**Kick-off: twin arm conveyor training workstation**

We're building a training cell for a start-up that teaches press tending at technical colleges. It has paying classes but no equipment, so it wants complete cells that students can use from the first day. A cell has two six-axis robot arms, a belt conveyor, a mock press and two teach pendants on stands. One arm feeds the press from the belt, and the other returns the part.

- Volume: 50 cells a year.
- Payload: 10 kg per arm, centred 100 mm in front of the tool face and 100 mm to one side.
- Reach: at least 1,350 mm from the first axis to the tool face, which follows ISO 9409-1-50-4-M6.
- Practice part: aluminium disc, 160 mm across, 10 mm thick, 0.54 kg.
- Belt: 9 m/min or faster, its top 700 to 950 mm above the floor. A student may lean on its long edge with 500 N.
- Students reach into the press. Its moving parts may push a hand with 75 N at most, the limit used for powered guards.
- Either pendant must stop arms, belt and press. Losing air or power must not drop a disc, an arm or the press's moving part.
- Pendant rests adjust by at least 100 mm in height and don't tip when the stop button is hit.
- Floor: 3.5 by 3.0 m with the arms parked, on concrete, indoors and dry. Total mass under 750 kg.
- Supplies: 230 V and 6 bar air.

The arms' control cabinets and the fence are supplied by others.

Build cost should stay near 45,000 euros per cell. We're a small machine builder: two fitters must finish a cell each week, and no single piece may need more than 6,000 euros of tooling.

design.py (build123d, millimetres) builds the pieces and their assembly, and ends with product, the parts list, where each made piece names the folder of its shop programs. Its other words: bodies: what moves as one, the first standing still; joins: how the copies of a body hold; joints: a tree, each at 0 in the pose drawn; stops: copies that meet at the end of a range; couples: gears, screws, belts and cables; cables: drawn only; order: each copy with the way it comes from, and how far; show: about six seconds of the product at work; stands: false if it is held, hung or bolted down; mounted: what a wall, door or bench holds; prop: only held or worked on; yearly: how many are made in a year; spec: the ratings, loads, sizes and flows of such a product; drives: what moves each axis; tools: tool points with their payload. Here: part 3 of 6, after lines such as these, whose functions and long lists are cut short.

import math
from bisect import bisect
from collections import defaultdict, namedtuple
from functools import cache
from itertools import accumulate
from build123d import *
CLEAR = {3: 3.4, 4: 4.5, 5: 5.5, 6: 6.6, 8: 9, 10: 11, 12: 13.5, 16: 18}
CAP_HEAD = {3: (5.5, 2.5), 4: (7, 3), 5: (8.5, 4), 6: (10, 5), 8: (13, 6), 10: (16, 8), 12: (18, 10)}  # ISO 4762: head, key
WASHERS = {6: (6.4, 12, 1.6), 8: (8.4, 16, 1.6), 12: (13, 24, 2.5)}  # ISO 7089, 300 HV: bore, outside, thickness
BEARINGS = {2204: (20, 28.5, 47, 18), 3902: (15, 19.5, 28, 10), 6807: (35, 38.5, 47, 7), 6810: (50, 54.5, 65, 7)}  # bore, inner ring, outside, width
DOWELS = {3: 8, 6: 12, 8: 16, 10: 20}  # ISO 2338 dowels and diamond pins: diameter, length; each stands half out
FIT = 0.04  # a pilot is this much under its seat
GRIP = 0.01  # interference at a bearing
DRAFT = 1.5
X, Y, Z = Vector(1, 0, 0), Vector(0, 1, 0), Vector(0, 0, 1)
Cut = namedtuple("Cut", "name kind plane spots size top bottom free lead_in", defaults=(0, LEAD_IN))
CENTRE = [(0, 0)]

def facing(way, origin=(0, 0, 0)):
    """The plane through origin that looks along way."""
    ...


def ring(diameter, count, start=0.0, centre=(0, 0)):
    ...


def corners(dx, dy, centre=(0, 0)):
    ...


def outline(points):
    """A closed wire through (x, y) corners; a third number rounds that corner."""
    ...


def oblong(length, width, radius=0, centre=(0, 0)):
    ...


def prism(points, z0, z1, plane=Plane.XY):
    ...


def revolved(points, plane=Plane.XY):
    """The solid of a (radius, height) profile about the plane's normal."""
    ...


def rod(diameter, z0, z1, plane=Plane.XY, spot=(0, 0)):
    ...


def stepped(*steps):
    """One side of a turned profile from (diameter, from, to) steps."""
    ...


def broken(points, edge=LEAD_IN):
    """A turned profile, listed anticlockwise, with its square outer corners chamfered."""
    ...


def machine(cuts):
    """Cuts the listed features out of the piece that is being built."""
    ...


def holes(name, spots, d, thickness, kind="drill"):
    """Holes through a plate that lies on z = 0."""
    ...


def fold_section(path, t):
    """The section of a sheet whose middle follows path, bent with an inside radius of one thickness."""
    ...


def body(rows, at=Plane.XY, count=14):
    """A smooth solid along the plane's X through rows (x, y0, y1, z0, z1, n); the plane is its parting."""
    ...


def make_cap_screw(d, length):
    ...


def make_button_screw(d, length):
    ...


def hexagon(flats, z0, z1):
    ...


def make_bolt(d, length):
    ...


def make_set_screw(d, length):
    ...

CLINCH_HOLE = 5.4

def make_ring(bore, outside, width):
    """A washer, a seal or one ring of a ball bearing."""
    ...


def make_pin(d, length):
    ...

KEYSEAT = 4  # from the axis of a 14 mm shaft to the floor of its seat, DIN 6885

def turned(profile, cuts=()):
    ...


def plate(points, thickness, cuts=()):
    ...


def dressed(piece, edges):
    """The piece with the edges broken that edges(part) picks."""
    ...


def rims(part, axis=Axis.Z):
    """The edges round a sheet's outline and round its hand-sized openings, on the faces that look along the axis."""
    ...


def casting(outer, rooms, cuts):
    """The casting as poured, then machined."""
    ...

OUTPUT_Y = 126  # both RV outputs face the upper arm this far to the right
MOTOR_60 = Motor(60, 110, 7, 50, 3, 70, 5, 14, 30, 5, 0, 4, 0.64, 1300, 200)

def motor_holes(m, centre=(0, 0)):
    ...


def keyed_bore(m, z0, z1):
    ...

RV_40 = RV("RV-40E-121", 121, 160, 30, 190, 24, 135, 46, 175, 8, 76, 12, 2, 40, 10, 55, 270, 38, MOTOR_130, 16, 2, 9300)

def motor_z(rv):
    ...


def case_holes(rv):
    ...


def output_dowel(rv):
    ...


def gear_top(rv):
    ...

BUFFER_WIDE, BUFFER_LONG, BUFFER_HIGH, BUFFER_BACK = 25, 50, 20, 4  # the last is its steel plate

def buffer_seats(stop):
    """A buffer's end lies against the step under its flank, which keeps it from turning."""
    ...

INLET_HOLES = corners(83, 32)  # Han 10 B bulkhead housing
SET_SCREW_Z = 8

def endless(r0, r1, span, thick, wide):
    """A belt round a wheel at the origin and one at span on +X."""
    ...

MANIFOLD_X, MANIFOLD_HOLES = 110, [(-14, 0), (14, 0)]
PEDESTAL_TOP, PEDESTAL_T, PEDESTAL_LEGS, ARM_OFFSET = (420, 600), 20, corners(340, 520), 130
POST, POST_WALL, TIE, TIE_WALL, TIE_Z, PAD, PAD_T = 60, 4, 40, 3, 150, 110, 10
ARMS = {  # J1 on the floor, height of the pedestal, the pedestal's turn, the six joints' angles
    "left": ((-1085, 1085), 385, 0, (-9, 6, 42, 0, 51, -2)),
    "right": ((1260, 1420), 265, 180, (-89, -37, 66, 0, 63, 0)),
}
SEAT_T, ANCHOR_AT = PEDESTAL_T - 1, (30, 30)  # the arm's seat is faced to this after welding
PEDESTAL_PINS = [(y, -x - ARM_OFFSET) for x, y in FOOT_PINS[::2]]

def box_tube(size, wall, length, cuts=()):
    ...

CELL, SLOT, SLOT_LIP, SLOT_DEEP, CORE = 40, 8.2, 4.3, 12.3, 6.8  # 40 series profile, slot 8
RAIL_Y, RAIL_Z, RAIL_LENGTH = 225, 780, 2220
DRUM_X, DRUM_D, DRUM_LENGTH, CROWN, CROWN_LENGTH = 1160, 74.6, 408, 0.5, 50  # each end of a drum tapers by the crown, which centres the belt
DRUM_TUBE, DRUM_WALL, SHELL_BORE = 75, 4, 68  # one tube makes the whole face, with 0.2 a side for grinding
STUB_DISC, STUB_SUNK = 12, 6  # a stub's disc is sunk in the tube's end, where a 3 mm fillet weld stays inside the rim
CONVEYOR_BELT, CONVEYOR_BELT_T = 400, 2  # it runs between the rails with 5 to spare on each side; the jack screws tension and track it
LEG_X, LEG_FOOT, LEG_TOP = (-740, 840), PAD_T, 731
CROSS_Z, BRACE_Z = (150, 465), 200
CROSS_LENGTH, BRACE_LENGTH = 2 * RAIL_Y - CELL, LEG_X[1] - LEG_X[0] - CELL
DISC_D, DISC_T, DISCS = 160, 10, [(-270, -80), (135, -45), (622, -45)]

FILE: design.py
def profile_section(cells):
    """The slotted section, cells x 40 along Y."""
    half = [(SLOT / 2, 0), (SLOT / 2, SLOT_LIP), (10, SLOT_LIP), (10, 7), (4.5, SLOT_DEEP)]
    slot = [(u, CELL / 2 - v) for u, v in [(SLOT / 2, -1), *half[1:], *((-u, v) for u, v in half[:0:-1]), (-SLOT / 2, -1)]]
    centres = [CELL * (k - (cells - 1) / 2) for k in range(cells)]
    with BuildSketch() as sketch:
        RectangleRounded(CELL, CELL * cells, 2.5)
        for y in centres:
            for turn in (90, 270, *([0] if y == centres[-1] else []), *([180] if y == centres[0] else [])):
                add(Pos(0, y) * Rot(0, 0, turn) * Face(outline(slot)), mode=Mode.SUBTRACT)
        with Locations(*((0, y) for y in centres)):
            Circle(CORE / 2, mode=Mode.SUBTRACT)
        with Locations(*corners(30.4, CELL * cells - 9.6)):
            Circle(2.5, mode=Mode.SUBTRACT)
        if cells == 2:
            add(Face(outline([(17, -7), (17, 7), (10.5, 7), (4, 13.5), (-4, 13.5), (-10.5, 7), (-17, 7), (-17, -7), (-10.5, -7), (-4, -13.5), (4, -13.5), (10.5, -7)])), mode=Mode.SUBTRACT)
    return sketch.sketch


def profile(cells, length, cuts):
    with BuildPart() as bar:
        extrude(profile_section(cells), length, dir=Z)
        if cuts:
            machine(cuts)
    return bar.part


def end_threads(length, spots=CENTRE, deep=25):
    return [Cut("end thread", "tap through", facing(-Z), spots, 8, 0, -deep), Cut("end thread", "tap through", Plane.XY, spots, 8, length, length - deep)]


RAIL_CUTS = end_threads(RAIL_LENGTH, [(0, -CELL / 2), (0, CELL / 2)], 30)
LEG_CUTS = [end_threads(0)[0], Cut("brace screws", "drill", facing(Y), [(0, LEG_FOOT - z) for z in CROSS_Z], CLEAR[8], CELL / 2, -CELL / 2)]
CROSS_CUTS = end_threads(CROSS_LENGTH)


def make_rail():
    return profile(2, RAIL_LENGTH, RAIL_CUTS)


def make_leg():
    return profile(1, LEG_TOP - LEG_FOOT, LEG_CUTS)


def make_cross_brace():
    return profile(1, CROSS_LENGTH, CROSS_CUTS)


def make_long_brace():
    return profile(1, BRACE_LENGTH, [])


def make_slot_nut():
    """Origin on the profile's face, the slot along X."""
    half = [(3.9, -1.5), (3.9, -SLOT_LIP), (9.5, -SLOT_LIP), (9.5, -6.8), (6, -10)]
    with BuildPart() as nut:
        add(prism([*half, *((-u, v) for u, v in half[::-1])], -7, 7, facing(X)))
        add(rod(6, -11, 0), mode=Mode.SUBTRACT)
    return nut.part


GUSSET_T, GUSSET_HOLE = 6, 25


def make_corner_bracket():
    """A die-cast 40 x 40 bracket between the faces z = 0 and x = 0."""
    with BuildPart() as bracket:
        add(prism([(0, 0), (40, 0), (40, GUSSET_T), (GUSSET_T, 40), (0, 40)], -18, 18, facing(-Y)))
        add(prism(oblong(40, 40, 0, (20 + GUSSET_T, 20 + GUSSET_T)), -14.5, 14.5, facing(-Y)), mode=Mode.SUBTRACT)
        add([rod(CLEAR[6], 0, GUSSET_T, spot=(GUSSET_HOLE, 0)), rod(CLEAR[6], 0, GUSSET_T, facing(X), (0, GUSSET_HOLE))], mode=Mode.SUBTRACT)
    return bracket.part


LEG_ANCHOR, LEG_SCREW_SUNK = (55, 0), 5
CONVEYOR_FOOT_CUTS = [Cut("screw well", "well", facing(-Z), CENTRE, 16, 0, -LEG_SCREW_SUNK), Cut("leg screw", "drill", facing(-Z), CENTRE, CLEAR[8], -LEG_SCREW_SUNK, -PAD_T),
                      holes("floor anchor", [LEG_ANCHOR], CLEAR[12], PAD_T)]


def make_conveyor_foot():
    """Origin on the floor under the leg's middle, the anchor toward +X."""
    return plate(oblong(125, 60, 8, (37.5, 0)), PAD_T, CONVEYOR_FOOT_CUTS)


# A bent sheet: the corners of its middle surface in XY, its thickness, and its width along Z.
Fold = namedtuple("Fold", "path t width cuts")


def folded(fold):
    with BuildPart() as sheet:
        with BuildSketch(Plane.XY.offset(-fold.width / 2)):
            add(Face(outline(fold_section(fold.path, fold.t))))
        extrude(amount=fold.width, dir=Z)
        if fold.cuts:
            machine(fold.cuts)
    return sheet.part


# leg plate: origin on the rail's lower outer edge, Y up, X outward
LEG_PLATE_T, LEG_PLATE_SCREWS, LEG_PLATE_RAIL, LEG_PLATE_END = 4, (-32, -66), (-36, 36), 48
LEG_PLATE = Fold([(-34, -LEG_PLATE_T / 2), (LEG_PLATE_T / 2, -LEG_PLATE_T / 2), (LEG_PLATE_T / 2, -84)], LEG_PLATE_T, 100,
                 [Cut("leg screws", "drill", facing(X), [(y, 0) for y in LEG_PLATE_SCREWS], CLEAR[6], LEG_PLATE_T, 0),
                  Cut("rail screws", "drill", facing(Y), [(-CELL / 2, z) for z in LEG_PLATE_RAIL], CLEAR[6], 0, -LEG_PLATE_T)])


def make_leg_plate():
    with BuildPart() as part:
        add(folded(LEG_PLATE))
        add(prism([(10, -50), (10, 50), (-84, 50, LEG_PLATE_END), (-84, -50, LEG_PLATE_END)], -50, 10, facing(X)), mode=Mode.INTERSECT)
    return part.part


BED_T, BED_LENGTH, BED_SCREWS, BEDS = 2, 1098, (-440, 440), (-550, 550)
BED_HALF, BED_DROP = RAIL_Y - CELL / 2, DRUM_D / 2 - CELL / 2
BED = Fold([(BED_T / 2 - BED_HALF, -32), (BED_T / 2 - BED_HALF, -BED_T / 2), (BED_HALF - BED_T / 2, -BED_T / 2), (BED_HALF - BED_T / 2, -32)], BED_T, BED_LENGTH,
           [Cut("rail screws", "drill", facing(X), [(-BED_DROP, z) for z in BED_SCREWS], CLEAR[6], BED_HALF, -BED_HALF)])


def make_slider_bed():
    return folded(BED)


def make_conveyor_belt():
    return endless(DRUM_D / 2, DRUM_D / 2, 2 * DRUM_X, CONVEYOR_BELT_T, CONVEYOR_BELT)


# The face is ground true to the journals after welding, for the drum is longer than the lathe
DRUM_FACE = [((DRUM_D - CROWN) / 2, 0), (DRUM_D / 2, CROWN_LENGTH), (DRUM_D / 2, DRUM_LENGTH - CROWN_LENGTH), ((DRUM_D - CROWN) / 2, DRUM_LENGTH)]
SHELL_CUTS = [Cut("stub seat", "seat", end, CENTRE, SHELL_BORE, 0, -STUB_SUNK - STUB_DISC, DRUM_TUBE - 2 * DRUM_WALL) for end in (Plane.XY.offset(DRUM_LENGTH), facing(-Z))]


def make_drum_shell():
    return turned([*DRUM_FACE, *stepped((DRUM_TUBE - 2 * DRUM_WALL, DRUM_LENGTH, 0))], SHELL_CUTS)


# drum ends: Z from the middle of the belt
DRUM_END, BEARING_Y, BLOCK_Y = DRUM_LENGTH / 2, (208, 208 + BEARINGS[2204][3]), (BED_HALF + 1, RAIL_Y + CELL / 2, RAIL_Y + CELL / 2 + 10)
GUARD_T = 2
GUARD_FACE_Y, GEARBOX_Y, GEARBOX_WIDE, SLEEVE_LENGTH = BLOCK_Y[2] + GUARD_T, BLOCK_Y[2] + 6, 63, 59
END_PLAY = 0.5  # the self-aligning bearings float this much in each block
STUB_Y = (DRUM_END - STUB_SUNK - STUB_DISC, DRUM_END - STUB_SUNK)


def drum_end_profile(*shaft):
    steps = stepped((SHELL_BORE - 2 * FIT, *STUB_Y), (25, STUB_Y[1], BEARING_Y[0]), (20 + GRIP, BEARING_Y[0], BEARING_Y[1] + 1), *shaft)
    return broken([(0, STUB_Y[0]), *steps, (0, steps[-1][1])])


DRUM_STUB_CUTS = [Cut("vent for welding", "drill", Plane.XY, [(22, 0)], 4, *STUB_Y[::-1])]
DRUM_STUB_PROFILE = drum_end_profile((18, BEARING_Y[1] + 1, BLOCK_Y[2] - 1))
DRIVE_END, DRIVE_KEY, DRIVE_KEY_Y = GEARBOX_Y + SLEEVE_LENGTH - 1, 30, GEARBOX_Y + 22
DRIVE_STUB_PROFILE = drum_end_profile((18, BEARING_Y[1] + 1, GEARBOX_Y), (14 - 0.02, GEARBOX_Y, DRIVE_END))
DRIVE_STUB_CUTS = [Cut("keyseat, DIN 6885", "pocket", facing(X), [(0, DRIVE_KEY_Y)], (5, DRIVE_KEY, 2.5), 7.5, KEYSEAT), Cut("end screw", "tap", Plane.XY, CENTRE, 6, DRIVE_END, DRIVE_END - 15)]


def make_drum_stub():
    return turned(DRUM_STUB_PROFILE, DRUM_STUB_CUTS)


def make_drive_stub():
    return turned(DRIVE_STUB_PROFILE, DRIVE_STUB_CUTS)


# bearing block: origin on the drum's axis, Z outward, the rail toward -X
BLOCK_R, BLOCK_BACK, EAR_BACK, EAR_SCREW_X = 34, -36, -84, -66
BLOCK_HOLES = ring(54, 4, 45)

BLOCK_OUTLINE = [(EAR_BACK, -BLOCK_R, 6), (BLOCK_R, -BLOCK_R, BLOCK_R), (BLOCK_R, BLOCK_R, BLOCK_R), (EAR_BACK, BLOCK_R, 6)]
BLOCK_CUTS = [
    Cut("step for the rail", "face", facing(-Z), [(BLOCK_BACK - 40, 0)], (80, 130, 26), -BLOCK_Y[0], -BLOCK_Y[1]),
    Cut("bearing seat", "seat", facing(-Z), CENTRE, BEARINGS[2204][2] + 2 * GRIP, -BLOCK_Y[0], -BEARING_Y[1] - END_PLAY),
    Cut("shaft way", "pocket", facing(-Z), CENTRE, 41, -BEARING_Y[1] - END_PLAY, -BEARING_Y[1] - 3),
    Cut("shaft hole", "drill", facing(-Z), CENTRE, 20, -BEARING_Y[1] - 3, -BLOCK_Y[2]),
    Cut("take-up slots", "pocket", Plane.XY, [(EAR_SCREW_X, y) for y in (-CELL / 2, CELL / 2)], (18, CLEAR[6], 3.3), BLOCK_Y[2], BLOCK_Y[1] - 1),
    Cut("guard screws", "tap", Plane.XY, BLOCK_HOLES, 5, BLOCK_Y[2], BLOCK_Y[2] - 14),
]


def make_bearing_block():
    with BuildPart() as block:
        with BuildSketch(Plane.XY.offset(BLOCK_Y[0])):
            add(Face(outline(BLOCK_OUTLINE)))
        extrude(amount=BLOCK_Y[2] - BLOCK_Y[0], dir=Z)
        machine(BLOCK_CUTS)
    return block.part


GEARMOTOR_GLAND = facing(-Y, (-30, -150, 86))
TORQUE_EYE, TORQUE_BUSH = (-125, CELL / 2), (CLEAR[6], 20, 30)


def make_gearmotor():
    """A worm gearmotor, size 030, that rides on the drum's shaft and is held back by its torque arm; origin on its inner face, the motor toward -Y."""
    down = facing(-Y, (-30, 0, GEARBOX_WIDE / 2))
    with BuildPart() as unit:
        add(prism([(-57, -45, 6), (40, -45, 6), (40, 38, 16), (-57, 38, 16)], 0, GEARBOX_WIDE - 5))
        add(revolved([(0, 45), (26, 45), (26, 70), (45, 70), (45, 190), (42, 192), (42, 225, 10), (0, 225)], down))
        add([prism(oblong(56, 60, 5, (-30, -120)), 70, 102), rod(18, 0, 16, GEARMOTOR_GLAND)])
        add(rod(9, 4, 16, GEARMOTOR_GLAND), mode=Mode.SUBTRACT)
        add([prism(oblong(75, 24, 0, (TORQUE_EYE[0] + 37.5, TORQUE_EYE[1])), 5, 9), rod(30, 0, 13, spot=TORQUE_EYE)])
        add([rod(25.06, 0, GEARBOX_WIDE), rod(44.1, 20, 38), rod(TORQUE_BUSH[1], 0, 13, spot=TORQUE_EYE)], mode=Mode.SUBTRACT)
    return unit.part


def make_gearmotor_output():
    with BuildPart() as sleeve:
        add([rod(25, 0, SLEEVE_LENGTH), rod(44, 20.05, 37.95)])
        add(keyed_bore(MOTOR_60, 0, GEARBOX_WIDE), mode=Mode.SUBTRACT)
    return sleeve.part


# end guard: origin 13 below the drive drum's axis
GUARD_END, GUARD_WING, GUARD_HIGH, GUARD_LIFT = -44, 104, 106, -13
GUARD_Y = BLOCK_Y[2] + GUARD_T / 2
GUARD_HOLES = [(x, z - GUARD_LIFT) for x, z in BLOCK_HOLES]
END_GUARD = Fold([(GUARD_WING, -GUARD_Y), (GUARD_END, -GUARD_Y), (GUARD_END, GUARD_Y), (GUARD_WING, GUARD_Y)], GUARD_T, GUARD_HIGH,
                 [Cut("screws", "drill", facing(-Y), GUARD_HOLES, CLEAR[5], GUARD_FACE_Y, -GUARD_FACE_Y),
                  Cut("rail screws", "drill", facing(-Y), [(-EAR_SCREW_X, z - GUARD_LIFT) for z in (-CELL / 2, CELL / 2)], CLEAR[6], GUARD_FACE_Y, -GUARD_FACE_Y),
                  Cut("shaft slot", "pocket", facing(Y), [(55, GUARD_LIFT)], (132, 22, 10), GUARD_FACE_Y, BLOCK_Y[2])])


def make_end_guard():
    return dressed(folded(END_GUARD), lambda part: list({*rims(part), *part.edges().group_by(Axis.X)[-1]}))


# disc stop: origin over the drive drum's axis, on the washers that lift it off the belt. It roofs the gap between the drum and the end guard.
# Its V, centres a blank from anywhere on the belt and leaves it open from above; the sensor looks out of the V's tip at the blank's edge.
STOP_T, STOP_FRONT, STOP_MOUTH, STOP_ANGLE = 3, 140, 170, 30
STOP_TIP = STOP_FRONT - STOP_MOUTH * math.tan(math.radians(STOP_ANGLE))
STOPPED_DISC_X = STOP_TIP + DISC_D / 2 / math.cos(math.radians(STOP_ANGLE)) - DRUM_X
STOP_SCREWS = corners(55, 2 * RAIL_Y, (95, 0))
BELT_SENSOR, BELT_SENSOR_X, BELT_SENSOR_HOLES = (24, 14, 5), STOP_TIP - 13, [(u, 0) for u in (-7, 4)]
DISC_STOP_CUTS = [holes("screws", STOP_SCREWS, CLEAR[6], STOP_T), holes("sensor", [(BELT_SENSOR_X + u, v) for u, v in BELT_SENSOR_HOLES], 3, STOP_T, "tap through")]


def make_disc_stop():
    half = [(STOP_FRONT, STOP_MOUTH, 10), (STOP_FRONT, BLOCK_Y[1], 5), (70, BLOCK_Y[1]), (58, GUARD_FACE_Y), (GUARD_END - 1, GUARD_FACE_Y, 4)]
    return plate([(STOP_TIP, 0, 10), *half, *((x, -y, *r) for x, y, *r in half[::-1])], STOP_T, DISC_STOP_CUTS)


def make_belt_sensor():
    """A flat photoelectric sensor; its eye is toward +X."""
    with BuildPart() as sensor:
        add(prism(oblong(*BELT_SENSOR[:2], 1), 0, BELT_SENSOR[2]))
        add([rod(CLEAR[3], 0, BELT_SENSOR[2], spot=s) for s in BELT_SENSOR_HOLES], mode=Mode.SUBTRACT)
    return sensor.part


SENSOR_D = 12


def make_sensor():
    """A photoelectric barrel sensor, M12 x 1; its eye is toward +Z."""
    with BuildPart() as sensor:
        add([rod(SENSOR_D, -38, 0), hexagon(15, 0, 3), rod(8, -44, -38)])
    return sensor.part


# field box, on the inner face of the back right leg: X toward the front, Y up
FIELD_BOX, FIELD_WALL, FIELD_BOX_Z, FIELD_LEG_X, LEG_EARTH = (250, 150, 100), 3, 580, 50, -160
FIELD_RIM, FIELD_BOTTOM = FIELD_BOX[2] - FIELD_WALL, -FIELD_BOX[1] / 2
FIELD_BOX_HOLES, FIELD_LID_HOLES, RESET_AT = [(FIELD_LEG_X, y) for y in (-62, 62)], corners(FIELD_BOX[0] - 16, FIELD_BOX[1] - 16), (-70, 52)
FIELD_SOCKET = facing(-X, (-FIELD_BOX[0] / 2, 0, 60))  # to both control cabinets
DIN_WIDE, DIN_HIGH, DIN_LENGTH, DIN_Z, DIN_HOLES = 35, 7.5, 230, 9, [(x, 0) for x in (-107, 107)]  # top-hat rail to EN 60715
DEVICES = {"Terminal strip": (84, 70, 50), "Safety relay": (45, 99, 78), "Belt contactor": (36, 85, 60), "Motor breaker": (18, 85, 68)}  # along the rail, across it, over it
DEVICE_X = {name: end - size[0] / 2 - 85 for (name, size), end in zip(DEVICES.items(), accumulate(size[0] for size in DEVICES.values()))}
FIELD_ENTRIES = {"earth": (-10, 30, 3), "sensor": (-22, 30, 4), "gearmotor": (-38, 30, 9), "left": (-56, 30, 8), "dump valve": (-74, 30, 5),
                 "supply": (-22, 54, 7), "right": (-42, 54, 8), "press": (-66, 54, 7)}  # under the terminals: x, z, diameter


def make_field_box():
    length, tall, _ = FIELD_BOX
    with BuildPart() as box:
        add(prism(oblong(length, tall, 6), 0, FIELD_RIM))
        add(prism(oblong(length - 2 * FIELD_WALL, tall - 2 * FIELD_WALL, 3), FIELD_WALL, FIELD_RIM), mode=Mode.SUBTRACT)
        add([*(prism(oblong(12, 12, 3, s), FIELD_WALL, FIELD_RIM) for s in FIELD_LID_HOLES), *(rod(12, FIELD_WALL, DIN_Z, spot=s) for s in DIN_HOLES)])
        add([rod(10, -8, -FIELD_WALL, FIELD_SOCKET, s) for s in INLET_HOLES])
        machine([holes("leg screws", FIELD_BOX_HOLES, CLEAR[6], FIELD_WALL), Cut("lid screws", "well", Plane.XY, FIELD_LID_HOLES, 4, FIELD_RIM, FIELD_RIM - 12),
                 Cut("rail screws", "well", Plane.XY, DIN_HOLES, 4, DIN_Z, 1), Cut("socket", "pocket", FIELD_SOCKET, CENTRE, (66, 35, 3), 0, -FIELD_WALL),
                 Cut("socket screws", "drill", FIELD_SOCKET, INLET_HOLES, 4, 0, -8)])
        add([rod(d, -FIELD_WALL, 0, facing(-Y, (x, FIELD_BOTTOM, z))) for x, z, d in FIELD_ENTRIES.values()], mode=Mode.SUBTRACT)
    return box.part


def make_field_box_lid():
    return plate(oblong(*FIELD_BOX[:2], 6), FIELD_WALL, [holes("screws", FIELD_LID_HOLES, CLEAR[4], FIELD_WALL), holes("reset button", [RESET_AT], 22.4, FIELD_WALL)])


def make_din_rail():
    half = [(13.5, 0), (13.5, DIN_HIGH - 1), (DIN_WIDE / 2, DIN_HIGH - 1), (DIN_WIDE / 2, DIN_HIGH), (12.5, DIN_HIGH), (12.5, 1)]
    with BuildPart() as rail:
        add(prism([*half, *((-y, z) for y, z in half[::-1])], -DIN_LENGTH / 2, DIN_LENGTH / 2, facing(X)))
        machine([holes("screws", DIN_HOLES, CLEAR[4], 1)])
    return rail.part


def make_device(name):
    """Origin on top of the rail, over whose lips its spring foot snaps. Its terminals look up and down."""
    wide, tall, high = DEVICES[name]
    jaw = [(DIN_WIDE / 2 + y, z) for y, z in ((0, 0), (0, -1), (-0.8, -1), (-0.8, -2), (0.7, -5))]  # a barb under the lip, and its lead-in
    with BuildPart() as device:
        add([prism(oblong(wide - 0.2, tall), -5, high - 8), prism(oblong(wide - 0.2, 45), high - 8, high)])
        add(prism([*jaw, *((-y, z) for y, z in jaw[::-1])], -wide / 2, wide / 2, facing(X)), mode=Mode.SUBTRACT)
    return device.part


def make_reset_button():
    return push_button(22, 24, 12, 36)


DUMP_VALVE_Z, DUMP_VALVE_HOLES, DUMP_VALVE_OUT = 480, [(0, 80), (0, 104)], 30  # on the same leg's other face: X toward the back, Y up


def make_dump_valve():
    """The press's air unit, with the shop's air coming in at the front and the filter's bowl below. Without its 24 V it shuts that air off and vents the press."""
    upright, across = facing(Y, (0, 0, DUMP_VALVE_OUT)), facing(X, (0, 0, DUMP_VALVE_OUT))
    with BuildPart() as valve:
        add([prism(oblong(30, 140, 5, (0, 45)), 0, 4), prism(oblong(50, 50, 4), 4, 2 * DUMP_VALVE_OUT - 4), prism(oblong(30, 36, 3), 25, 60, upright)])
        add([revolved([(0, -114), (5, -114), (5, -100), (19, -100, 10), (19, -25), (0, -25)], upright), rod(14, 25, 37, across), rod(12, -55, -25, across)])
        add([rod(CLEAR[6], 0, 4, spot=s) for s in DUMP_VALVE_HOLES], mode=Mode.SUBTRACT)
    return valve.part


SOCKET_BOX, SOCKET_BOX_AT = (90, 140, 36), (706, -98)


def make_socket_box():
    """The pale supply box on the floor, with the field box's plug in it."""
    with BuildPart() as box:
        add(prism(oblong(*SOCKET_BOX[:2], 6), 0, SOCKET_BOX[2]))
        chamfer(box.faces().sort_by(Axis.Z)[-1].edges(), 3)
        add(rod(36, SOCKET_BOX[2], SOCKET_BOX[2] + 20, spot=(0, 20)))
        add(rod(7, 26, 40, facing(Y, (0, 0, SOCKET_BOX[2] + 10))), mode=Mode.SUBTRACT)
    return box.part


def make_disc():
    """A practice blank that the arms handle."""
    return make_pin(DISC_D, DISC_T)


# ================================================================ MOCK PRESS
# Its coordinates: from the floor under the middle of the cabinet's front.
PRESS_AT, PRESS_TURN = (102, 960), 4
Housing = namedtuple("Housing", "width front back z0 z1 screws")
CABINET, COLUMN, HEAD = Housing(560, 0, 760, 110, 859, 2), Housing(316, 540, 740, 865, 1150, 3), Housing(330, 140, 750, 1160, 1418, 2)
SHEET_T, RETURN, SCREW_EDGE = 2, 26, 15
FLOOR_T, TABLE_T, HEAD_FLOOR_T, PLINTH, PLINTH_WALL = 4, 6, 10, 50, 5
RAM_Y, GUIDE_SPOTS, STROKE = 230, [(-30, 290), (30, 290)], 200
RAM_Z, RAM_T, PUNCH_T, PUNCH_WEB, NEST_HIGH = 1136, 12, 37, 15, 27  # the punch meets a blank 3 before the end of the stroke
PLINTH_Y, PRESS_FEET_X = (35, 725), 255
NEST_SENSOR, CABLE_WAY, VALVE_AT, DISTRIBUTOR_AT = (-44, 192), (0, 640), (0, 450), (70, 520)
CYLINDER_SIDE, CYLINDER_HOLES, VALVE_HOLES = 36, corners(22, 22), [(0, -16), (0, 16)]
CYLINDER_SCREWS = [(x, RAM_Y + y) for x, y in CYLINDER_HOLES]
HEAD_HOLES = [(x, -33) for x in (-40, 40)]
GLAND_HOLE = 16.4
PRESS_PORTS = [(-60, 70), (60, 70)]  # in the cabinet's floor: gland and air, from a line 40 in front of its back edge


def housing_screws(h):
    span = h.z1 - h.z0 - 50
    return [(side * (h.width / 2 - SCREW_EDGE), span * (k / (h.screws - 1) - 0.5)) for side in (-1, 1) for k in range(h.screws)]


def side_nuts(h):
    return [(SCREW_EDGE, z) for _, z in housing_screws(h)[:h.screws]]


def side_fold(h):
    half = (h.back - h.front) / 2 - 1.5 * SHEET_T
    return Fold([(RETURN, -half), (SHEET_T / 2, -half), (SHEET_T / 2, half), (RETURN, half)], SHEET_T, h.z1 - h.z0,
                [Cut("clinch nuts", "drill", facing(way), side_nuts(h), CLINCH_HOLE, half + SHEET_T / 2, half - SHEET_T / 2) for way in (Y, -Y)])


def panel_cuts(h):
    return [holes("screws", housing_screws(h), CLEAR[4], SHEET_T), *([holes("vents", HEAD_HOLES, 10, SHEET_T)] if h is HEAD else [])]


def panel(h):
    return dressed(plate(oblong(h.width, h.z1 - h.z0 - 1, 2), SHEET_T, panel_cuts(h)), rims)


def plan(h):
    return oblong(h.width, h.back - h.front, 3, (0, (h.front + h.back) / 2))


def make_cabinet_side():
    return folded(side_fold(CABINET))


def make_column_side():
    return folded(side_fold(COLUMN))


def make_head_side():
    return folded(side_fold(HEAD))


def make_cabinet_panel():
    return panel(CABINET)


def make_column_panel():
    return panel(COLUMN)


def make_head_panel():
    return panel(HEAD)


AIR_GROMMET = 14
FLOOR_PORTS = [(x, CABINET.back - y - 40) for x, y in PRESS_PORTS]
CABINET_FLOOR_CUTS = [holes("gland", FLOOR_PORTS[:1], GLAND_HOLE, FLOOR_T), holes("air inlet", FLOOR_PORTS[1:], AIR_GROMMET, FLOOR_T)]
TABLE_CUTS = [holes("nest", [(0, RAM_Y)], 20, TABLE_T, "ream"), holes("sensor", [NEST_SENSOR], SENSOR_D + 0.3, TABLE_T), holes("cable way", [CABLE_WAY], 60, TABLE_T)]
HEAD_FLOOR_CUTS = [holes("piston rod", [(0, RAM_Y)], 12, HEAD_FLOOR_T), holes("cylinder screws", CYLINDER_SCREWS, CLEAR[5], HEAD_FLOOR_T), holes("guide bushes", GUIDE_SPOTS, 18, HEAD_FLOOR_T, "ream"),
                   holes("valve screws", [(VALVE_AT[0] + x, VALVE_AT[1] + y) for x, y in VALVE_HOLES], 4, HEAD_FLOOR_T, "tap through"), holes("cable way", [CABLE_WAY], 60, HEAD_FLOOR_T),
                   holes("distributor screws", [(DISTRIBUTOR_AT[0] + v, DISTRIBUTOR_AT[1] + u) for u, v in MANIFOLD_HOLES], 3, HEAD_FLOOR_T, "tap through")]
HEAD_ROOF_CUTS = [holes("guide rods", GUIDE_SPOTS, 17, SHEET_T)]
RAM_CUTS = [holes("piston rod screw", [(0, RAM_Y)], CLEAR[6], RAM_T), holes("guide rod screws", GUIDE_SPOTS, CLEAR[6], RAM_T), holes("over the cylinder screws", CYLINDER_SCREWS, 10, RAM_T)]
PLINTH_CUTS = [Cut("levelling feet", "drill", facing(-Y), [(0, CABINET.width / 2 + x) for x in (-PRESS_FEET_X, PRESS_FEET_X)], CLEAR[12], PLINTH / 2, PLINTH / 2 - PLINTH_WALL - 1)]


def make_cabinet_floor():
    return dressed(plate(plan(CABINET), FLOOR_T, CABINET_FLOOR_CUTS), rims)


def make_table():
    return dressed(plate(plan(CABINET), TABLE_T, TABLE_CUTS), rims)


def make_head_floor():
    return dressed(plate(plan(HEAD), HEAD_FLOOR_T, HEAD_FLOOR_CUTS), rims)


def make_head_roof():
    return dressed(plate(plan(HEAD), SHEET_T, HEAD_ROOF_CUTS), rims)


def make_plinth():
    return dressed(box_tube(PLINTH, PLINTH_WALL, CABINET.width, PLINTH_CUTS), rims)


def make_levelling_foot():
    with BuildPart() as foot:
        add(revolved([(0, 0), (36, 0), (36, 10), (14, 24), (6, 28), (6, 88), (0, 88)]))
    return foot.part


def make_ram_plate():
    return plate(oblong(270, 170, 10, (0, RAM_Y)), RAM_T, RAM_CUTS)


PUNCH_PROFILE = broken(stepped((90, 0, PUNCH_T), (0, PUNCH_T, 0)))
PUNCH_CUTS = [Cut("screw well", "well", facing(-Z), CENTRE, 11, 0, PUNCH_WEB - PUNCH_T), Cut("screw", "drill", facing(-Z), CENTRE, CLEAR[6], PUNCH_WEB - PUNCH_T, -PUNCH_T)]
NEST_TOP = NEST_HIGH + 4  # its rim leads the blank into a recess
NEST_PROFILE = broken([*stepped((20 - FIT, 1 - TABLE_T, 0), (60, 0, NEST_HIGH - 10), (172, NEST_HIGH - 10, NEST_TOP)), (0, NEST_TOP), (0, 1 - TABLE_T)])
NEST_CUTS = [Cut("screw", "tap", facing(-Z), CENTRE, 8, TABLE_T - 1, -13), Cut("recess", "seat", Plane.XY, CENTRE, DISC_D + 1, NEST_TOP, NEST_HIGH, 0, 3),
             Cut("sensor window", "drill", Plane.XY, [(NEST_SENSOR[0], NEST_SENSOR[1] - RAM_Y)], 14, NEST_HIGH, NEST_HIGH - 10)]
BUSH_PROFILE = broken(stepped((18 + 4 * GRIP, -HEAD_FLOOR_T, 0), (25, 0, 30), (12.06, 30, -HEAD_FLOOR_T)))


def make_punch():
    """A light, blunt dummy: the mock press only touches the blank, and cuts nothing."""
    return turned(PUNCH_PROFILE, PUNCH_CUTS)


def make_nest():
    return turned(NEST_PROFILE, NEST_CUTS)


def make_guide_bush():
    return turned(BUSH_PROFILE)


def make_guide_rod():
    with BuildPart() as guide:
        add(turned(broken([(0, 0), (6, 0), (6, 340), (0, 340)], 1)))
        add(rod(6, 0, 18), mode=Mode.SUBTRACT)
    return guide.part


PISTON_Z, ROD_OUT = (12, 25), HEAD.z0 - RAM_Z - RAM_T
CYLINDER_PORTS, THROTTLE_LENGTH = [(0, -z) for z in (8, STROKE + 29)], 30  # on its back
PILOT_OUT, PILOT_Z = 16, 14  # a throttle's pilot port, on its swivelling body


def make_cylinder():
    """A compact air cylinder to ISO 21287, bore 20, with its rod toward -Z."""
    with BuildPart() as cylinder:
        add(prism(oblong(CYLINDER_SIDE, CYLINDER_SIDE, 4), 0, STROKE + sum(PISTON_Z)))
        add([rod(20, PISTON_Z[0], PISTON_Z[1] + STROKE), rod(10.06, 0, 20), *(rod(5, 0, 14, spot=s) for s in CYLINDER_HOLES)], mode=Mode.SUBTRACT)
        add([rod(5, CYLINDER_SIDE / 2 - 6, CYLINDER_SIDE / 2, facing(Y), s) for s in CYLINDER_PORTS], mode=Mode.SUBTRACT)
    return cylinder.part


def make_piston():
    with BuildPart() as piston:
        add([rod(10, -ROD_OUT, STROKE + PISTON_Z[0]), rod(19.94, STROKE + PISTON_Z[0], STROKE + PISTON_Z[1])])
        add(rod(6, -ROD_OUT, 16 - ROD_OUT), mode=Mode.SUBTRACT)
    return piston.part


def make_throttle():
    """Meters a port's exhaust, and shuts the port unless its pilot has the line's pressure: the ram stays where it is without air."""
    with BuildPart() as throttle:
        add([rod(5, -4, 0), hexagon(10, 0, 5), rod(12, 5, THROTTLE_LENGTH), rod(9, 0, PILOT_OUT, facing(X), (0, PILOT_Z))])
    return throttle.part


def make_valve():
    with BuildPart() as valve:
        add([prism(oblong(35, 75, 2), 0, 22), prism(oblong(28, 40, 3, (0, 57.5)), 0, 40)])
        add([rod(CLEAR[4], 0, 22, spot=s) for s in VALVE_HOLES], mode=Mode.SUBTRACT)
    return valve.part


def make_cable_gland():
    """A gland with a bend guard for cable of 5 to 10 mm, M16."""
    with BuildPart() as gland:
        add([rod(16, -9, 0), hexagon(20, 0, 4), revolved([(0, 4), (10, 4), (10, 18), (8, 24), (6, 58), (0, 58)])])
        add(rod(8.2, -9, 58), mode=Mode.SUBTRACT)
    return gland.part


# ================================================================ PENDANT STANDS
STANDS = {  # place, the foot's turn, height of the tray, the tray's turn, the knob's turn, the pendant's tilt on the tray, how far the tray lowers
    "left": ((-578, -585), 211, 872, 5, 185, -12, 171.7),
    "right": ((232, -505), 262, 836, 4, -48, -2, 119.1),
}
LOBE_R, LOBE_WIDE, WAIST_R, STAND_FOOT_HIGH, STAND_HUB = 186, 72, 76, 36, 46
POLE_D, POLE_WALL, POLE_Z, POLE_LENGTH = 28, 2, 26, 650
SLIDER_D, SLIDER_WALL, SLIDER_LENGTH, TRAY_ANGLE = 22, 3, 330, 33
STAND_BOSS_Z, STAND_ANCHOR = 13, (130, 0)  # the anchor's lobe is turned toward the student
STAND_FOOT_CUTS = [Cut("screw", "drill", Plane.XY, CENTRE, CLEAR[10], STAND_HUB, STAND_BOSS_Z - 1), Cut("pole socket", "socket", Plane.XY, CENTRE, POLE_D + 0.5, STAND_HUB, POLE_Z + 0.15),
                   Cut("anchor well", "well", Plane.XY, [STAND_ANCHOR], 30, STAND_FOOT_HIGH + 1, PAD_T), Cut("floor anchor", "drill", Plane.XY, [STAND_ANCHOR], CLEAR[12], PAD_T, 0)]


def lobes(inset, z):
    at = lambda turn, x, y: Vector(x, y, z).rotate(Axis.Z, turn)
    tip, half = LOBE_R - inset, LOBE_WIDE / 2 - 1.1 * inset
    edges = []
    for turn in (0, 120, 240):
        edges += [Edge.make_three_point_arc(at(turn, tip - 4, -half), at(turn, tip, 0), at(turn, tip - 4, half)),
                  Edge.make_three_point_arc(at(turn, tip - 4, half), at(turn + 60, WAIST_R - inset, 0), at(turn + 120, tip - 4, -half))]
    return Wire(edges)


@cache
def stand_foot_outer():
    with BuildPart() as foot:
        add(Solid.make_loft([lobes(0, 0), lobes(2, STAND_FOOT_HIGH - 4), lobes(6, STAND_FOOT_HIGH)], True))
        add(revolved([(0, 20), (26, 20), (25.5, STAND_FOOT_HIGH), (23, STAND_HUB), (0, STAND_HUB)]))
    return foot.part


def stand_foot_rooms():
    """The foot is solid, for its weight steadies the stand against a push on the stop button; only the screw's head has a room."""
    return [revolved([(0, -25), (20, -25), (21, 0), (19, STAND_BOSS_Z, 3), (0, STAND_BOSS_Z)])]


def make_stand_foot():
    return casting(stand_foot_outer(), stand_foot_rooms(), STAND_FOOT_CUTS)


KNOB_Z, COLLAR_D, COLLAR_HALF = POLE_LENGTH - 16, 45, 20
POLE_CUTS = [Cut("clamp screw", "drill", facing(X), [(0, KNOB_Z)], 10, POLE_D / 2, 8)]
COLLAR_PROFILE = broken(stepped((COLLAR_D, -COLLAR_HALF, COLLAR_HALF), (SLIDER_D + 0.6, COLLAR_HALF, 16), (POLE_D + 0.2, 16, -COLLAR_HALF)))
COLLAR_CUTS = [Cut("clamp screw", "tap through", facing(X), CENTRE, 8, COLLAR_D / 2 + 1, 8)]


def make_pole():
    with BuildPart() as pole:
        add(make_ring(POLE_D - 2 * POLE_WALL, POLE_D, POLE_LENGTH))
        machine(POLE_CUTS)
    return pole.part


def make_tube_insert():
    with BuildPart() as insert:
        add(rod(POLE_D - 2 * POLE_WALL - 0.4, 0, 24))
        add(rod(10, 0, 24), mode=Mode.SUBTRACT)
    return insert.part


def make_pole_collar():
    return turned(COLLAR_PROFILE, COLLAR_CUTS)


def make_knob():
    """A star knob with an M8 stud; origin at the stud's tip."""
    with BuildPart() as knob:
        add(revolved([(0, 0), (3.2, 0), (4, 0.8), (4, 20), (9, 20), (10, 38), (23, 42, 3), (23, 56, 6), (0, 58)]))
        add([rod(14, 36, 60, spot=s) for s in ring(52, 6)], mode=Mode.SUBTRACT)
    return knob.part


def make_tray_tube():
    with BuildPart() as tube:
        with BuildSketch(Plane.XY.offset(-SLIDER_LENGTH)):
            Circle(SLIDER_D / 2)
            Circle(SLIDER_D / 2 - SLIDER_WALL, mode=Mode.SUBTRACT)
        extrude(amount=SLIDER_LENGTH + 20)
        split(bisect_by=Plane.XY.rotated((TRAY_ANGLE, 0, 0)), keep=Keep.BOTTOM)
    return tube.part


# tray: origin on its tube, Y up its slope
TRAY_T, TRAY_WIDE, TRAY_LOW, TRAY_HIGH, PEG_AT = 3, 320, -175, 60, 35
TRAY_BOSS_D, TRAY_BOSS_T, PEG_PLAY = 100, 5, 0.3


def make_tray():
    return dressed(plate(oblong(TRAY_WIDE, TRAY_HIGH - TRAY_LOW, 3, (0, (TRAY_HIGH + TRAY_LOW) / 2)), TRAY_T, [holes("peg", [(0, PEG_AT)], CLEAR[8], TRAY_T)]), rims)


def make_tray_boss():
    """Spreads a hand's weight on the tray's edge into the tube."""
    with BuildPart() as boss:
        with BuildSketch():
            Circle(TRAY_BOSS_D / 2)
        extrude(amount=TRAY_BOSS_T)
        machine([holes("peg", [(0, PEG_AT)], CLEAR[8], TRAY_BOSS_T)])
    return boss.part


# ================================================================ TEACH PENDANT
# Its coordinates: X to the right, Y up its face, Z from its back.
PENDANT_HALF, PENDANT_LOW, PENDANT_TOP, SEAM_Z, FACE_Z, SHELL = 143, -108, 110, 28, 50, 3
SCREEN, WINDOW, SCREEN_AT = (162, 122), (150, 112), (-6, 0)
STOP_AT, SELECTOR_AT, USB_AT, PEG_HOLE = (50, 90), (8, 88), (-52, 86), (0, 55)
USB_BODY, USB_PLAY = (50, 14), 0.4
BOARD_Z, KEY_PITCH, KEYS_IN_ROW, KEY = 33, 18, 6, (12, 12)
KEY_ROWS = [((-106, 0), 90), ((0, -83), 0), ((94, -2), 90), ((111, -2), 90)]  # middle, turn
KEY_SPOTS = [(x + u * (turn == 0), y + u * (turn == 90)) for (x, y), turn in KEY_ROWS for u in (KEY_PITCH * (k - (KEYS_IN_ROW - 1) / 2) for k in range(KEYS_IN_ROW))]
SHELL_SCREWS = [(side * x, y) for side in (-1, 1) for x, y in ((126, 52), (126, -52), (80, -88))]
BOARD_POSTS, PLUG_Y = [(-96, 22), (-96, -22), (102, 0), (-24, -74), (24, -74), (0, 0)], 44
SIDE_PORT_Z, CABLE_PORT_X = 17.5, -62
GRIP_AT, GRIP_SIZE, GRIP_DEEP = (-68, 5), (28, 90), 12  # the left hand's fingers hook into the back while its ball holds the enabling switch
KEY_BOARD_PLUGS = {"cable": (CABLE_PORT_X, -50), "stop": (STOP_AT[0] + 6, PLUG_Y), "selector": (30, PLUG_Y), "USB": (USB_AT[0], PLUG_Y), "enable": (-80, 0), "screen": (-16, PLUG_Y)}
CABLE_PORT, ENABLE_PORT = facing(-Y, (CABLE_PORT_X, PENDANT_LOW, SIDE_PORT_Z)), facing(-X, (-PENDANT_HALF, 0, SIDE_PORT_Z))


def pendant_outline(inset):
    w, low, top = PENDANT_HALF - inset, PENDANT_LOW + inset, PENDANT_TOP - inset
    return [(-w, low, 52 - inset), (w, low, 52 - inset), (w, 60, 70 - inset), (104 - 0.4 * inset, top + 4, 40 - inset), (STOP_AT[0] - 20, top + 9, 40 - inset), (0, top - 2, 30 + inset), (-104 + 0.4 * inset, top - 2, 40 - inset), (-w, 60, 70 - inset)]


def shell_block(z0, z1, inset, bevel):
    """From the seam at z0 to a bevelled face at z1."""
    level = lambda z, more=0: Plane.XY.offset(z) * outline(pendant_outline(inset + more))
    return Solid.make_loft([level(z0), level(z1 - math.copysign(bevel, z1 - z0)), level(z1, bevel)], True)


def make_pendant_front():
    inner = FACE_Z - SHELL
    with BuildPart() as front:
        add(shell_block(SEAM_Z, FACE_Z, 0, 6))
        add(shell_block(SEAM_Z - 1, inner, SHELL, 4.5), mode=Mode.SUBTRACT)
        add([rod(8, BOARD_Z + 1.6, inner + 1, spot=s) for s in SHELL_SCREWS])
        machine([Cut("screws", "drill", Plane.XY, SHELL_SCREWS, 2.3, inner - 1, BOARD_Z), Cut("screen", "pocket", Plane.XY, [SCREEN_AT], (SCREEN[0] + 12, SCREEN[1] + 12, 3), FACE_Z, inner),
                 Cut("keys", "pocket", Plane.XY, KEY_SPOTS, (KEY[0] + 0.8, KEY[1] + 0.8, 2.4), FACE_Z, inner), Cut("stop button", "drill", Plane.XY, [STOP_AT], 22.4, FACE_Z, inner),
                 Cut("selector", "drill", Plane.XY, [SELECTOR_AT], 16.4, FACE_Z, inner), Cut("USB port", "pocket", Plane.XY, [USB_AT], (*(v + USB_PLAY for v in USB_BODY), 3), FACE_Z, inner)])
    return front.part


def make_pendant_back():
    with BuildPart() as back:
        add(shell_block(SEAM_Z, 0, 0, 6))
        add(shell_block(SEAM_Z + 1, SHELL, SHELL, 4.5), mode=Mode.SUBTRACT)
        add([*(rod(11, 1, BOARD_Z, spot=s) for s in SHELL_SCREWS), *(rod(8, 1, BOARD_Z, spot=s) for s in BOARD_POSTS), rod(20, 1, 12, spot=PEG_HOLE)])
        add(prism(oblong(*(v + 2 * SHELL for v in GRIP_SIZE), 12 + SHELL, GRIP_AT), 1, GRIP_DEEP + SHELL))
        machine([Cut("screws", "drill", Plane.XY, SHELL_SCREWS, 3.4, BOARD_Z, 0), Cut("wells", "drill", Plane.XY, SHELL_SCREWS, 7, BOARD_Z - 3, 0), Cut("peg", "drill", Plane.XY, [PEG_HOLE], CAP_HEAD[8][0] + 2 * PEG_PLAY, 9, 0),
                 Cut("grip", "pocket", Plane.XY, [GRIP_AT], (*GRIP_SIZE, 12), GRIP_DEEP, 0),
                 *(Cut("port", "drill", port, CENTRE, d, 1, -SHELL - 1) for port, d in ((CABLE_PORT, GLAND_HOLE), (ENABLE_PORT, 12.4)))])
    return back.part


KEY_WEB_Z, KEY_WEB_T, KEY_HIGH, SWITCH_HIGH, KEY_GAP = FACE_Z - SHELL - 1, 1, 5.6, 5, 0.4


def make_key_row():
    """Six rubber keys on one web, which two legs hold against the back of the face; a pip under each key pushes its switch."""
    end = KEY_PITCH * KEYS_IN_ROW / 2 + 3
    with BuildPart() as keys:
        add(prism(oblong(2 * end + 5, 16, 2), KEY_WEB_Z, KEY_WEB_Z + KEY_WEB_T))
        with BuildSketch(Plane.XY.offset(KEY_WEB_Z + KEY_WEB_T)):
            with GridLocations(KEY_PITCH, 0, KEYS_IN_ROW, 1):
                RectangleRounded(*KEY, 2)
        extrude(amount=KEY_HIGH - KEY_WEB_T, taper=DRAFT)
        with BuildSketch(Plane.XY.offset(KEY_WEB_Z)):
            with GridLocations(KEY_PITCH, 0, KEYS_IN_ROW, 1):
                Circle(2.5)
        extrude(amount=BOARD_Z + 1.6 + SWITCH_HIGH + KEY_GAP - KEY_WEB_Z, taper=DRAFT)
        with BuildSketch(Plane.XY.offset(KEY_WEB_Z)):
            with GridLocations(2 * end, 0, 2, 1):
                RectangleRounded(4, 12, 1)
        extrude(amount=BOARD_Z + 1.6 - KEY_WEB_Z, taper=DRAFT)
    return keys.part


KEY_BOARD = [(-132, 64, 3), (-132, -62, 3), (-96, -96, 3), (96, -96, 3), (132, -62, 3), (132, 64, 3)]


def make_key_board():
    return plate(KEY_BOARD, 1.6, [holes("screws", SHELL_SCREWS, 3.2, 1.6)])


def make_screen():
    """An 8 inch touch panel with its processor."""
    with BuildPart() as screen:
        add([prism(oblong(SCREEN[0] + 20, SCREEN[1] + 20, 3), -7, 0), prism(oblong(*WINDOW, 1), 0, 2.4)])
    return screen.part


def make_screen_bezel():
    return plate(oblong(SCREEN[0] + 11.4, SCREEN[1] + 11.4, 2.7), SHELL, [holes("window", CENTRE, (WINDOW[0] + 0.6, WINDOW[1] + 0.6, 1), SHELL, "pocket")])


def make_usb_port():
    """A panel socket under a rubber flap."""
    with BuildPart() as port:
        add([prism(oblong(74, 24, 8), 0, 2.5), prism(oblong(*USB_BODY, 3), -14, 0)])
    return port.part


def push_button(d, head, high, deep):
    with BuildPart() as button:
        add(revolved([(0, -deep), (d / 2 - 1.5, -deep), (d / 2 - 1.5, -12), (d / 2, -12), (d / 2, 0), (d / 2 + 3, 0), (d / 2 + 3, 0.3 * high), (d / 2, 0.3 * high), (d / 2, 0.5 * high),
                      (head / 2, 0.5 * high), (head / 2, high, 0.25 * high), (0, high)]))
    return button.part


def make_stop_button():
    return push_button(22, 36, 24, 36)


def make_selector():
    """The mode switch, with its key in."""
    with BuildPart() as selector:
        add(push_button(16, 19, 8, 28))
        add(prism(oblong(4, 17, 1.5), 8, 22))
    return selector.part


def make_enabling_switch():
    return push_button(12, 18, 7, 24)


# ================================================================ PUTTING IT TOGETHER
COPIES, BODIES = defaultdict(list), {"frame": []}
JOINS, JOINTS, COUPLES, DRIVES, TOOLS, CABLES, ANCHORED = [], [], [], [], [], [], []
HARDWARE = {}  # the standard parts in use: name, then what is bought, and its shape


def spot_on(plane, spot=(0, 0), height=0, turn=0):
    return plane.location * Pos(*spot, height) * Rot(0, 0, turn)


def point(frame, *p):
    return list((frame * Pos(*p)).position)


def pointing(frame, way=Z):
    return list((frame * Pos(way)).position - frame.position)


def copy(piece, place, body="frame"):
    COPIES[piece].append(place)
    name = f"{piece}-{len(COPIES[piece])}"
    BODIES.setdefault(body, []).append(name)
    return name


def join(kind, first, *others):
    JOINS.extend([first, other, kind] for other in others)


def standard(kind, d, length):
    name, norm, make = {"cap": ("Cap screw", "ISO4762", make_cap_screw), "button": ("Button screw", "ISO7380", make_button_screw),
                        "bolt": ("Bolt", "ISO4017", make_bolt), "set": ("Set screw", "ISO4026", make_set_screw)}[kind]
    HARDWARE[f"{name} M{d}x{length}"] = (f"{norm} M{d}x{length}", make, d, length)
    return f"{name} M{d}x{length}"


class Bench:
    """A group that is built in order, and the body that its copies belong to."""

    def __init__(self, name, body="frame"):
        self.name, self.body, self.steps = name, body, []

    def step(self, names, way=None, travel=0):
        self.steps.append({"put": list(names), **({"from": way, "travel": travel} if way else {})})

    def put(self, piece, place, way=None, travel=60, body=None):
        """One copy, which comes along way in its own coordinates."""
        name = copy(piece, place, body or self.body)
        self.step([name], way and pointing(place, way), travel)
        return name

    def many(self, piece, places, way=Z, travel=60, body=None):
        names = [copy(piece, place, body or self.body) for place in places]
        self.step(names, pointing(places[0], way), travel)
        return names

    def screws(self, kind, d, length, frame, plane, spots, height, body=None, travel=0, aside=None):
        """aside: the way by which a screw is brought in front of its hole, where it can't come straight."""
        places = [frame * spot_on(plane, s, height) for s in spots]
        if not aside:
            return self.many(standard(kind, d, length), places, Z, travel or length + 15, body)
        for spot, place in zip(spots, places):
            way = aside if isinstance(aside, list) else pointing(place, Vector(*spot).normalized() * aside)
            self.steps.append({"put": [copy(standard(kind, d, length), place, body or self.body)], "path": [pointing(place, Z * (travel or length + 15)), way]})

    def washed_screws(self, d, length, frame, plane, spots, height, body, travel):
        """Cap screws on hardened washers, which spread their load on aluminium."""
        self.many(f"Washer M{d}", [frame * spot_on(plane, s, height) for s in spots], Z, travel, body)
        self.screws("cap", d, length, frame, plane, spots, height + WASHERS[d][2], body, travel)

    def unit(self, parts, place, way=None, travel=60):
        """The parts of one bought unit: (piece, body) each."""
        names = [copy(piece, place, body) for piece, body in parts]
        self.step(names, way and pointing(place, way), travel)
        return names

    def fit(self, group, way=None, travel=0):
        self.steps.append({"group": group.name, "steps": group.steps})
        self.step(["@" + group.name], way, travel)

    def wind(self, piece, place):
        name = copy(piece, place, self.body)
        self.steps.append({"put": [name], "in_place": "wound"})
        return name

    def motor(self, m, place, rotor, way=None, travel=60):
        return self.unit([(f"Motor {m.size} {part}", rotor if part == "rotor" else self.body) for part in ("stator", "rotor", "brake", "encoder")], place, way, travel)

    def motor_screws(self, m, place, length, travel=0):
        self.screws("cap", m.screw, length, place, facing(-Z), motor_holes(m), m.flange, travel=travel)

    def bearing(self, number, place, inner, outer, travel=60, way=Z):
        return self.unit([(f"Bearing {number} inner ring", inner), (f"Bearing {number} outer ring", outer)], place, way, travel)

    def dowel(self, d, into, face, body=None):
        """Pressed half way into a copy; face looks out of its hole."""
        join("press", into, self.put("Dowel" if d == 6 else f"Dowel {d}", face * Pos(0, 0, -DOWELS[d] / 2), Z, 30, body))

    def diamond_pin(self, d, into, face, spot, body=None):
        """Its shank is pressed into a copy at a spot in face, with the relief toward the pilot or dowel at the face's origin."""
        toward_pilot = Rot(0, 0, math.degrees(math.atan2(spot[1], spot[0])))
        join("press", into, self.put(f"Diamond pin {d}", face * Pos(*spot, -DOWELS[d] / 2) * toward_pilot, Z, 30, body))


def hinge(name, on, moves, frame, way=Z, limits=None):
    JOINTS.append({"name": name, "type": "hinge", "on": on, "moves": moves, "at": point(frame, 0, 0, 0), "axis": pointing(frame, way), **({"range": limits} if limits else {})})


def route(runs):
    """Each run is a body, a frame and points in it. A point may end in a direction; else the route passes it smoothly."""
    spots = [(on, Vector(point(frame, *p[:3])), p[3:] and Vector(pointing(frame, Vector(p[3])))) for on, frame, *points in runs for p in points]
    chords = [(b[1] - a[1]).normalized() for a, b in zip(spots, spots[1:])]
    ways = [given if isinstance(given, Vector) else chords[max(k - 1, 0)] + chords[min(k, len(chords) - 1)] for k, (_, _, given) in enumerate(spots)]
    return [(on, at, way.normalized()) for (on, at, _), way in zip(spots, ways)]


def cable(d, finish, *runs):
    CABLES.append({"d": d, "finish": finish, "through": [[on, list(at), list(way)] for on, at, way in route(runs)]})


def bundle(count, radius, *runs):
    """The runs of count lines that lie side by side round one route, which starts level; the first line starts lowest."""
    spots = route(runs)
    lines, across, last = [[] for _ in range(count)], -Z * radius, spots[0][2]
    for on, at, way in spots:
        if (bend := last.cross(way)).length > 1e-6:
            across = across.rotate(Axis((0, 0, 0), bend), last.get_angle(way))
        for k, line in enumerate(lines):
            line.append((on, WORLD, (*(at + across.rotate(Axis((0, 0, 0), way), 360 * k / count)), way)))
        last = way
    return lines


ORDER = Bench("cell")
WORLD = Location()

def build_pedestal(side):
    (x, y), high, turn, _ = ARMS[side]
    frame = Pos(x, y) * Rot(0, 0, turn) * Pos(0, ARM_OFFSET)
    bench = Bench(f"{side} pedestal")
    top = bench.put("Pedestal top", frame * Pos(0, 0, high - SEAT_T))
    posts = bench.many("Tall post" if side == "left" else "Low post", [frame * Pos(*s, PAD_T) for s in PEDESTAL_LEGS], -Z)
    join("weld", top, *posts)
    for k, (u, v) in enumerate(PEDESTAL_LEGS):
        way = (-X, -Y, X, Y)[k]
        tie = copy(("Short tie", "Long tie")[k % 2], frame * Plane(Vector(u, v, TIE_Z) + way * POST / 2, x_dir=-Z, z_dir=way).location)
        bench.step([tie], [0, 0, -1], 200)
        join("weld", tie, posts[k], posts[(k + 1) % 4])
    pads = [frame * Pos(*s) * Rot(0, 0, 90 * k) * Pos(14, 14) for k, s in enumerate(PEDESTAL_LEGS)]
    feet = bench.many("Pedestal foot", pads, -Z)
    for foot, post in zip(feet, posts):
        join("weld", foot, post)
    at_dowel = frame * Pos(*PEDESTAL_PINS[0], high)
    bench.dowel(8, top, at_dowel)
    bench.diamond_pin(8, top, at_dowel, [far - near for near, far in zip(*PEDESTAL_PINS)])
    ORDER.fit(bench, [0, 0, 1], 100)
    ANCHORED.extend(feet + ORDER.many("Floor anchor", [pad * Pos(*ANCHOR_AT, PAD_T) for pad in pads], Z, 100))


def fit_rv(bench, rv, joint, output, rotor):
    """Motor and RV reducer of a barrel; gives the motor's and the reducer's copies."""
    m, place = rv.motor, joint * spot_on(facing(-Y), height=OUTPUT_Y - rv.length)
    at_motor = place * Pos(0, 0, motor_z(rv)) * Rot(0, 0, 180 if rv is RV_40 else 90)
    bench.put(f"O-ring {m.pilot}", at_motor * Pos(0, 0, rv.cord / 2), -Z, 300)
    motor = bench.motor(m, at_motor, rotor, -Z, 300)
    bench.motor_screws(m, at_motor, 22 if rv is RV_40 else 16, 240)
    unit = Bench(f"{rotor} reducer", bench.body)
    size = rv.name[:6]
    link, at_carrier = output[0], output[1] * spot_on(facing(-Y), height=OUTPUT_Y - rv.length)
    parts = [copy(f"{size} case", place, bench.body), copy(f"{size} carrier", at_carrier, link), copy(f"{size} input gear", place * Rot(0, 0, 180 if rv is RV_40 else 90), rotor)]
    unit.step(parts)
    unit.diamond_pin(rv.dowel, parts[1], at_carrier * Pos(0, 0, rv.length), output_dowel(rv), link)
    unit.put(f"O-ring {rv.pilot}", place * Pos(0, 0, -rv.cord / 2), -Z)
    bench.fit(unit, pointing(place), 130)
    bench.screws("cap", rv.screw, 40 if rv is RV_40 else 30, place, Plane.XY, case_holes(rv), rv.flange_high)
    bench.screws("cap", m.end_tap, 45 if rv is RV_40 else 40, place, Plane.XY, CENTRE, gear_top(rv), rotor, 80)
    hinge(rotor, bench.body, rotor, joint, Y)
    return motor, parts


def fit_buffers(bench, stop, frame):
    for seat in buffer_seats(stop):
        bench.put("Arm buffer", frame * seat.location, X, 40)
        bench.screws("button", 6, 16, frame, seat, CENTRE, BUFFER_BACK, travel=36)


def fit_pulley(bench, piece, place, body, seat, way=Z):
    name = bench.put(piece, place, way, 40, body)
    bench.screws("set", 4, 5, place, facing(Y, (0, 0, SET_SCREW_Z)), CENTRE, seat + 5, body, 25)
    return name
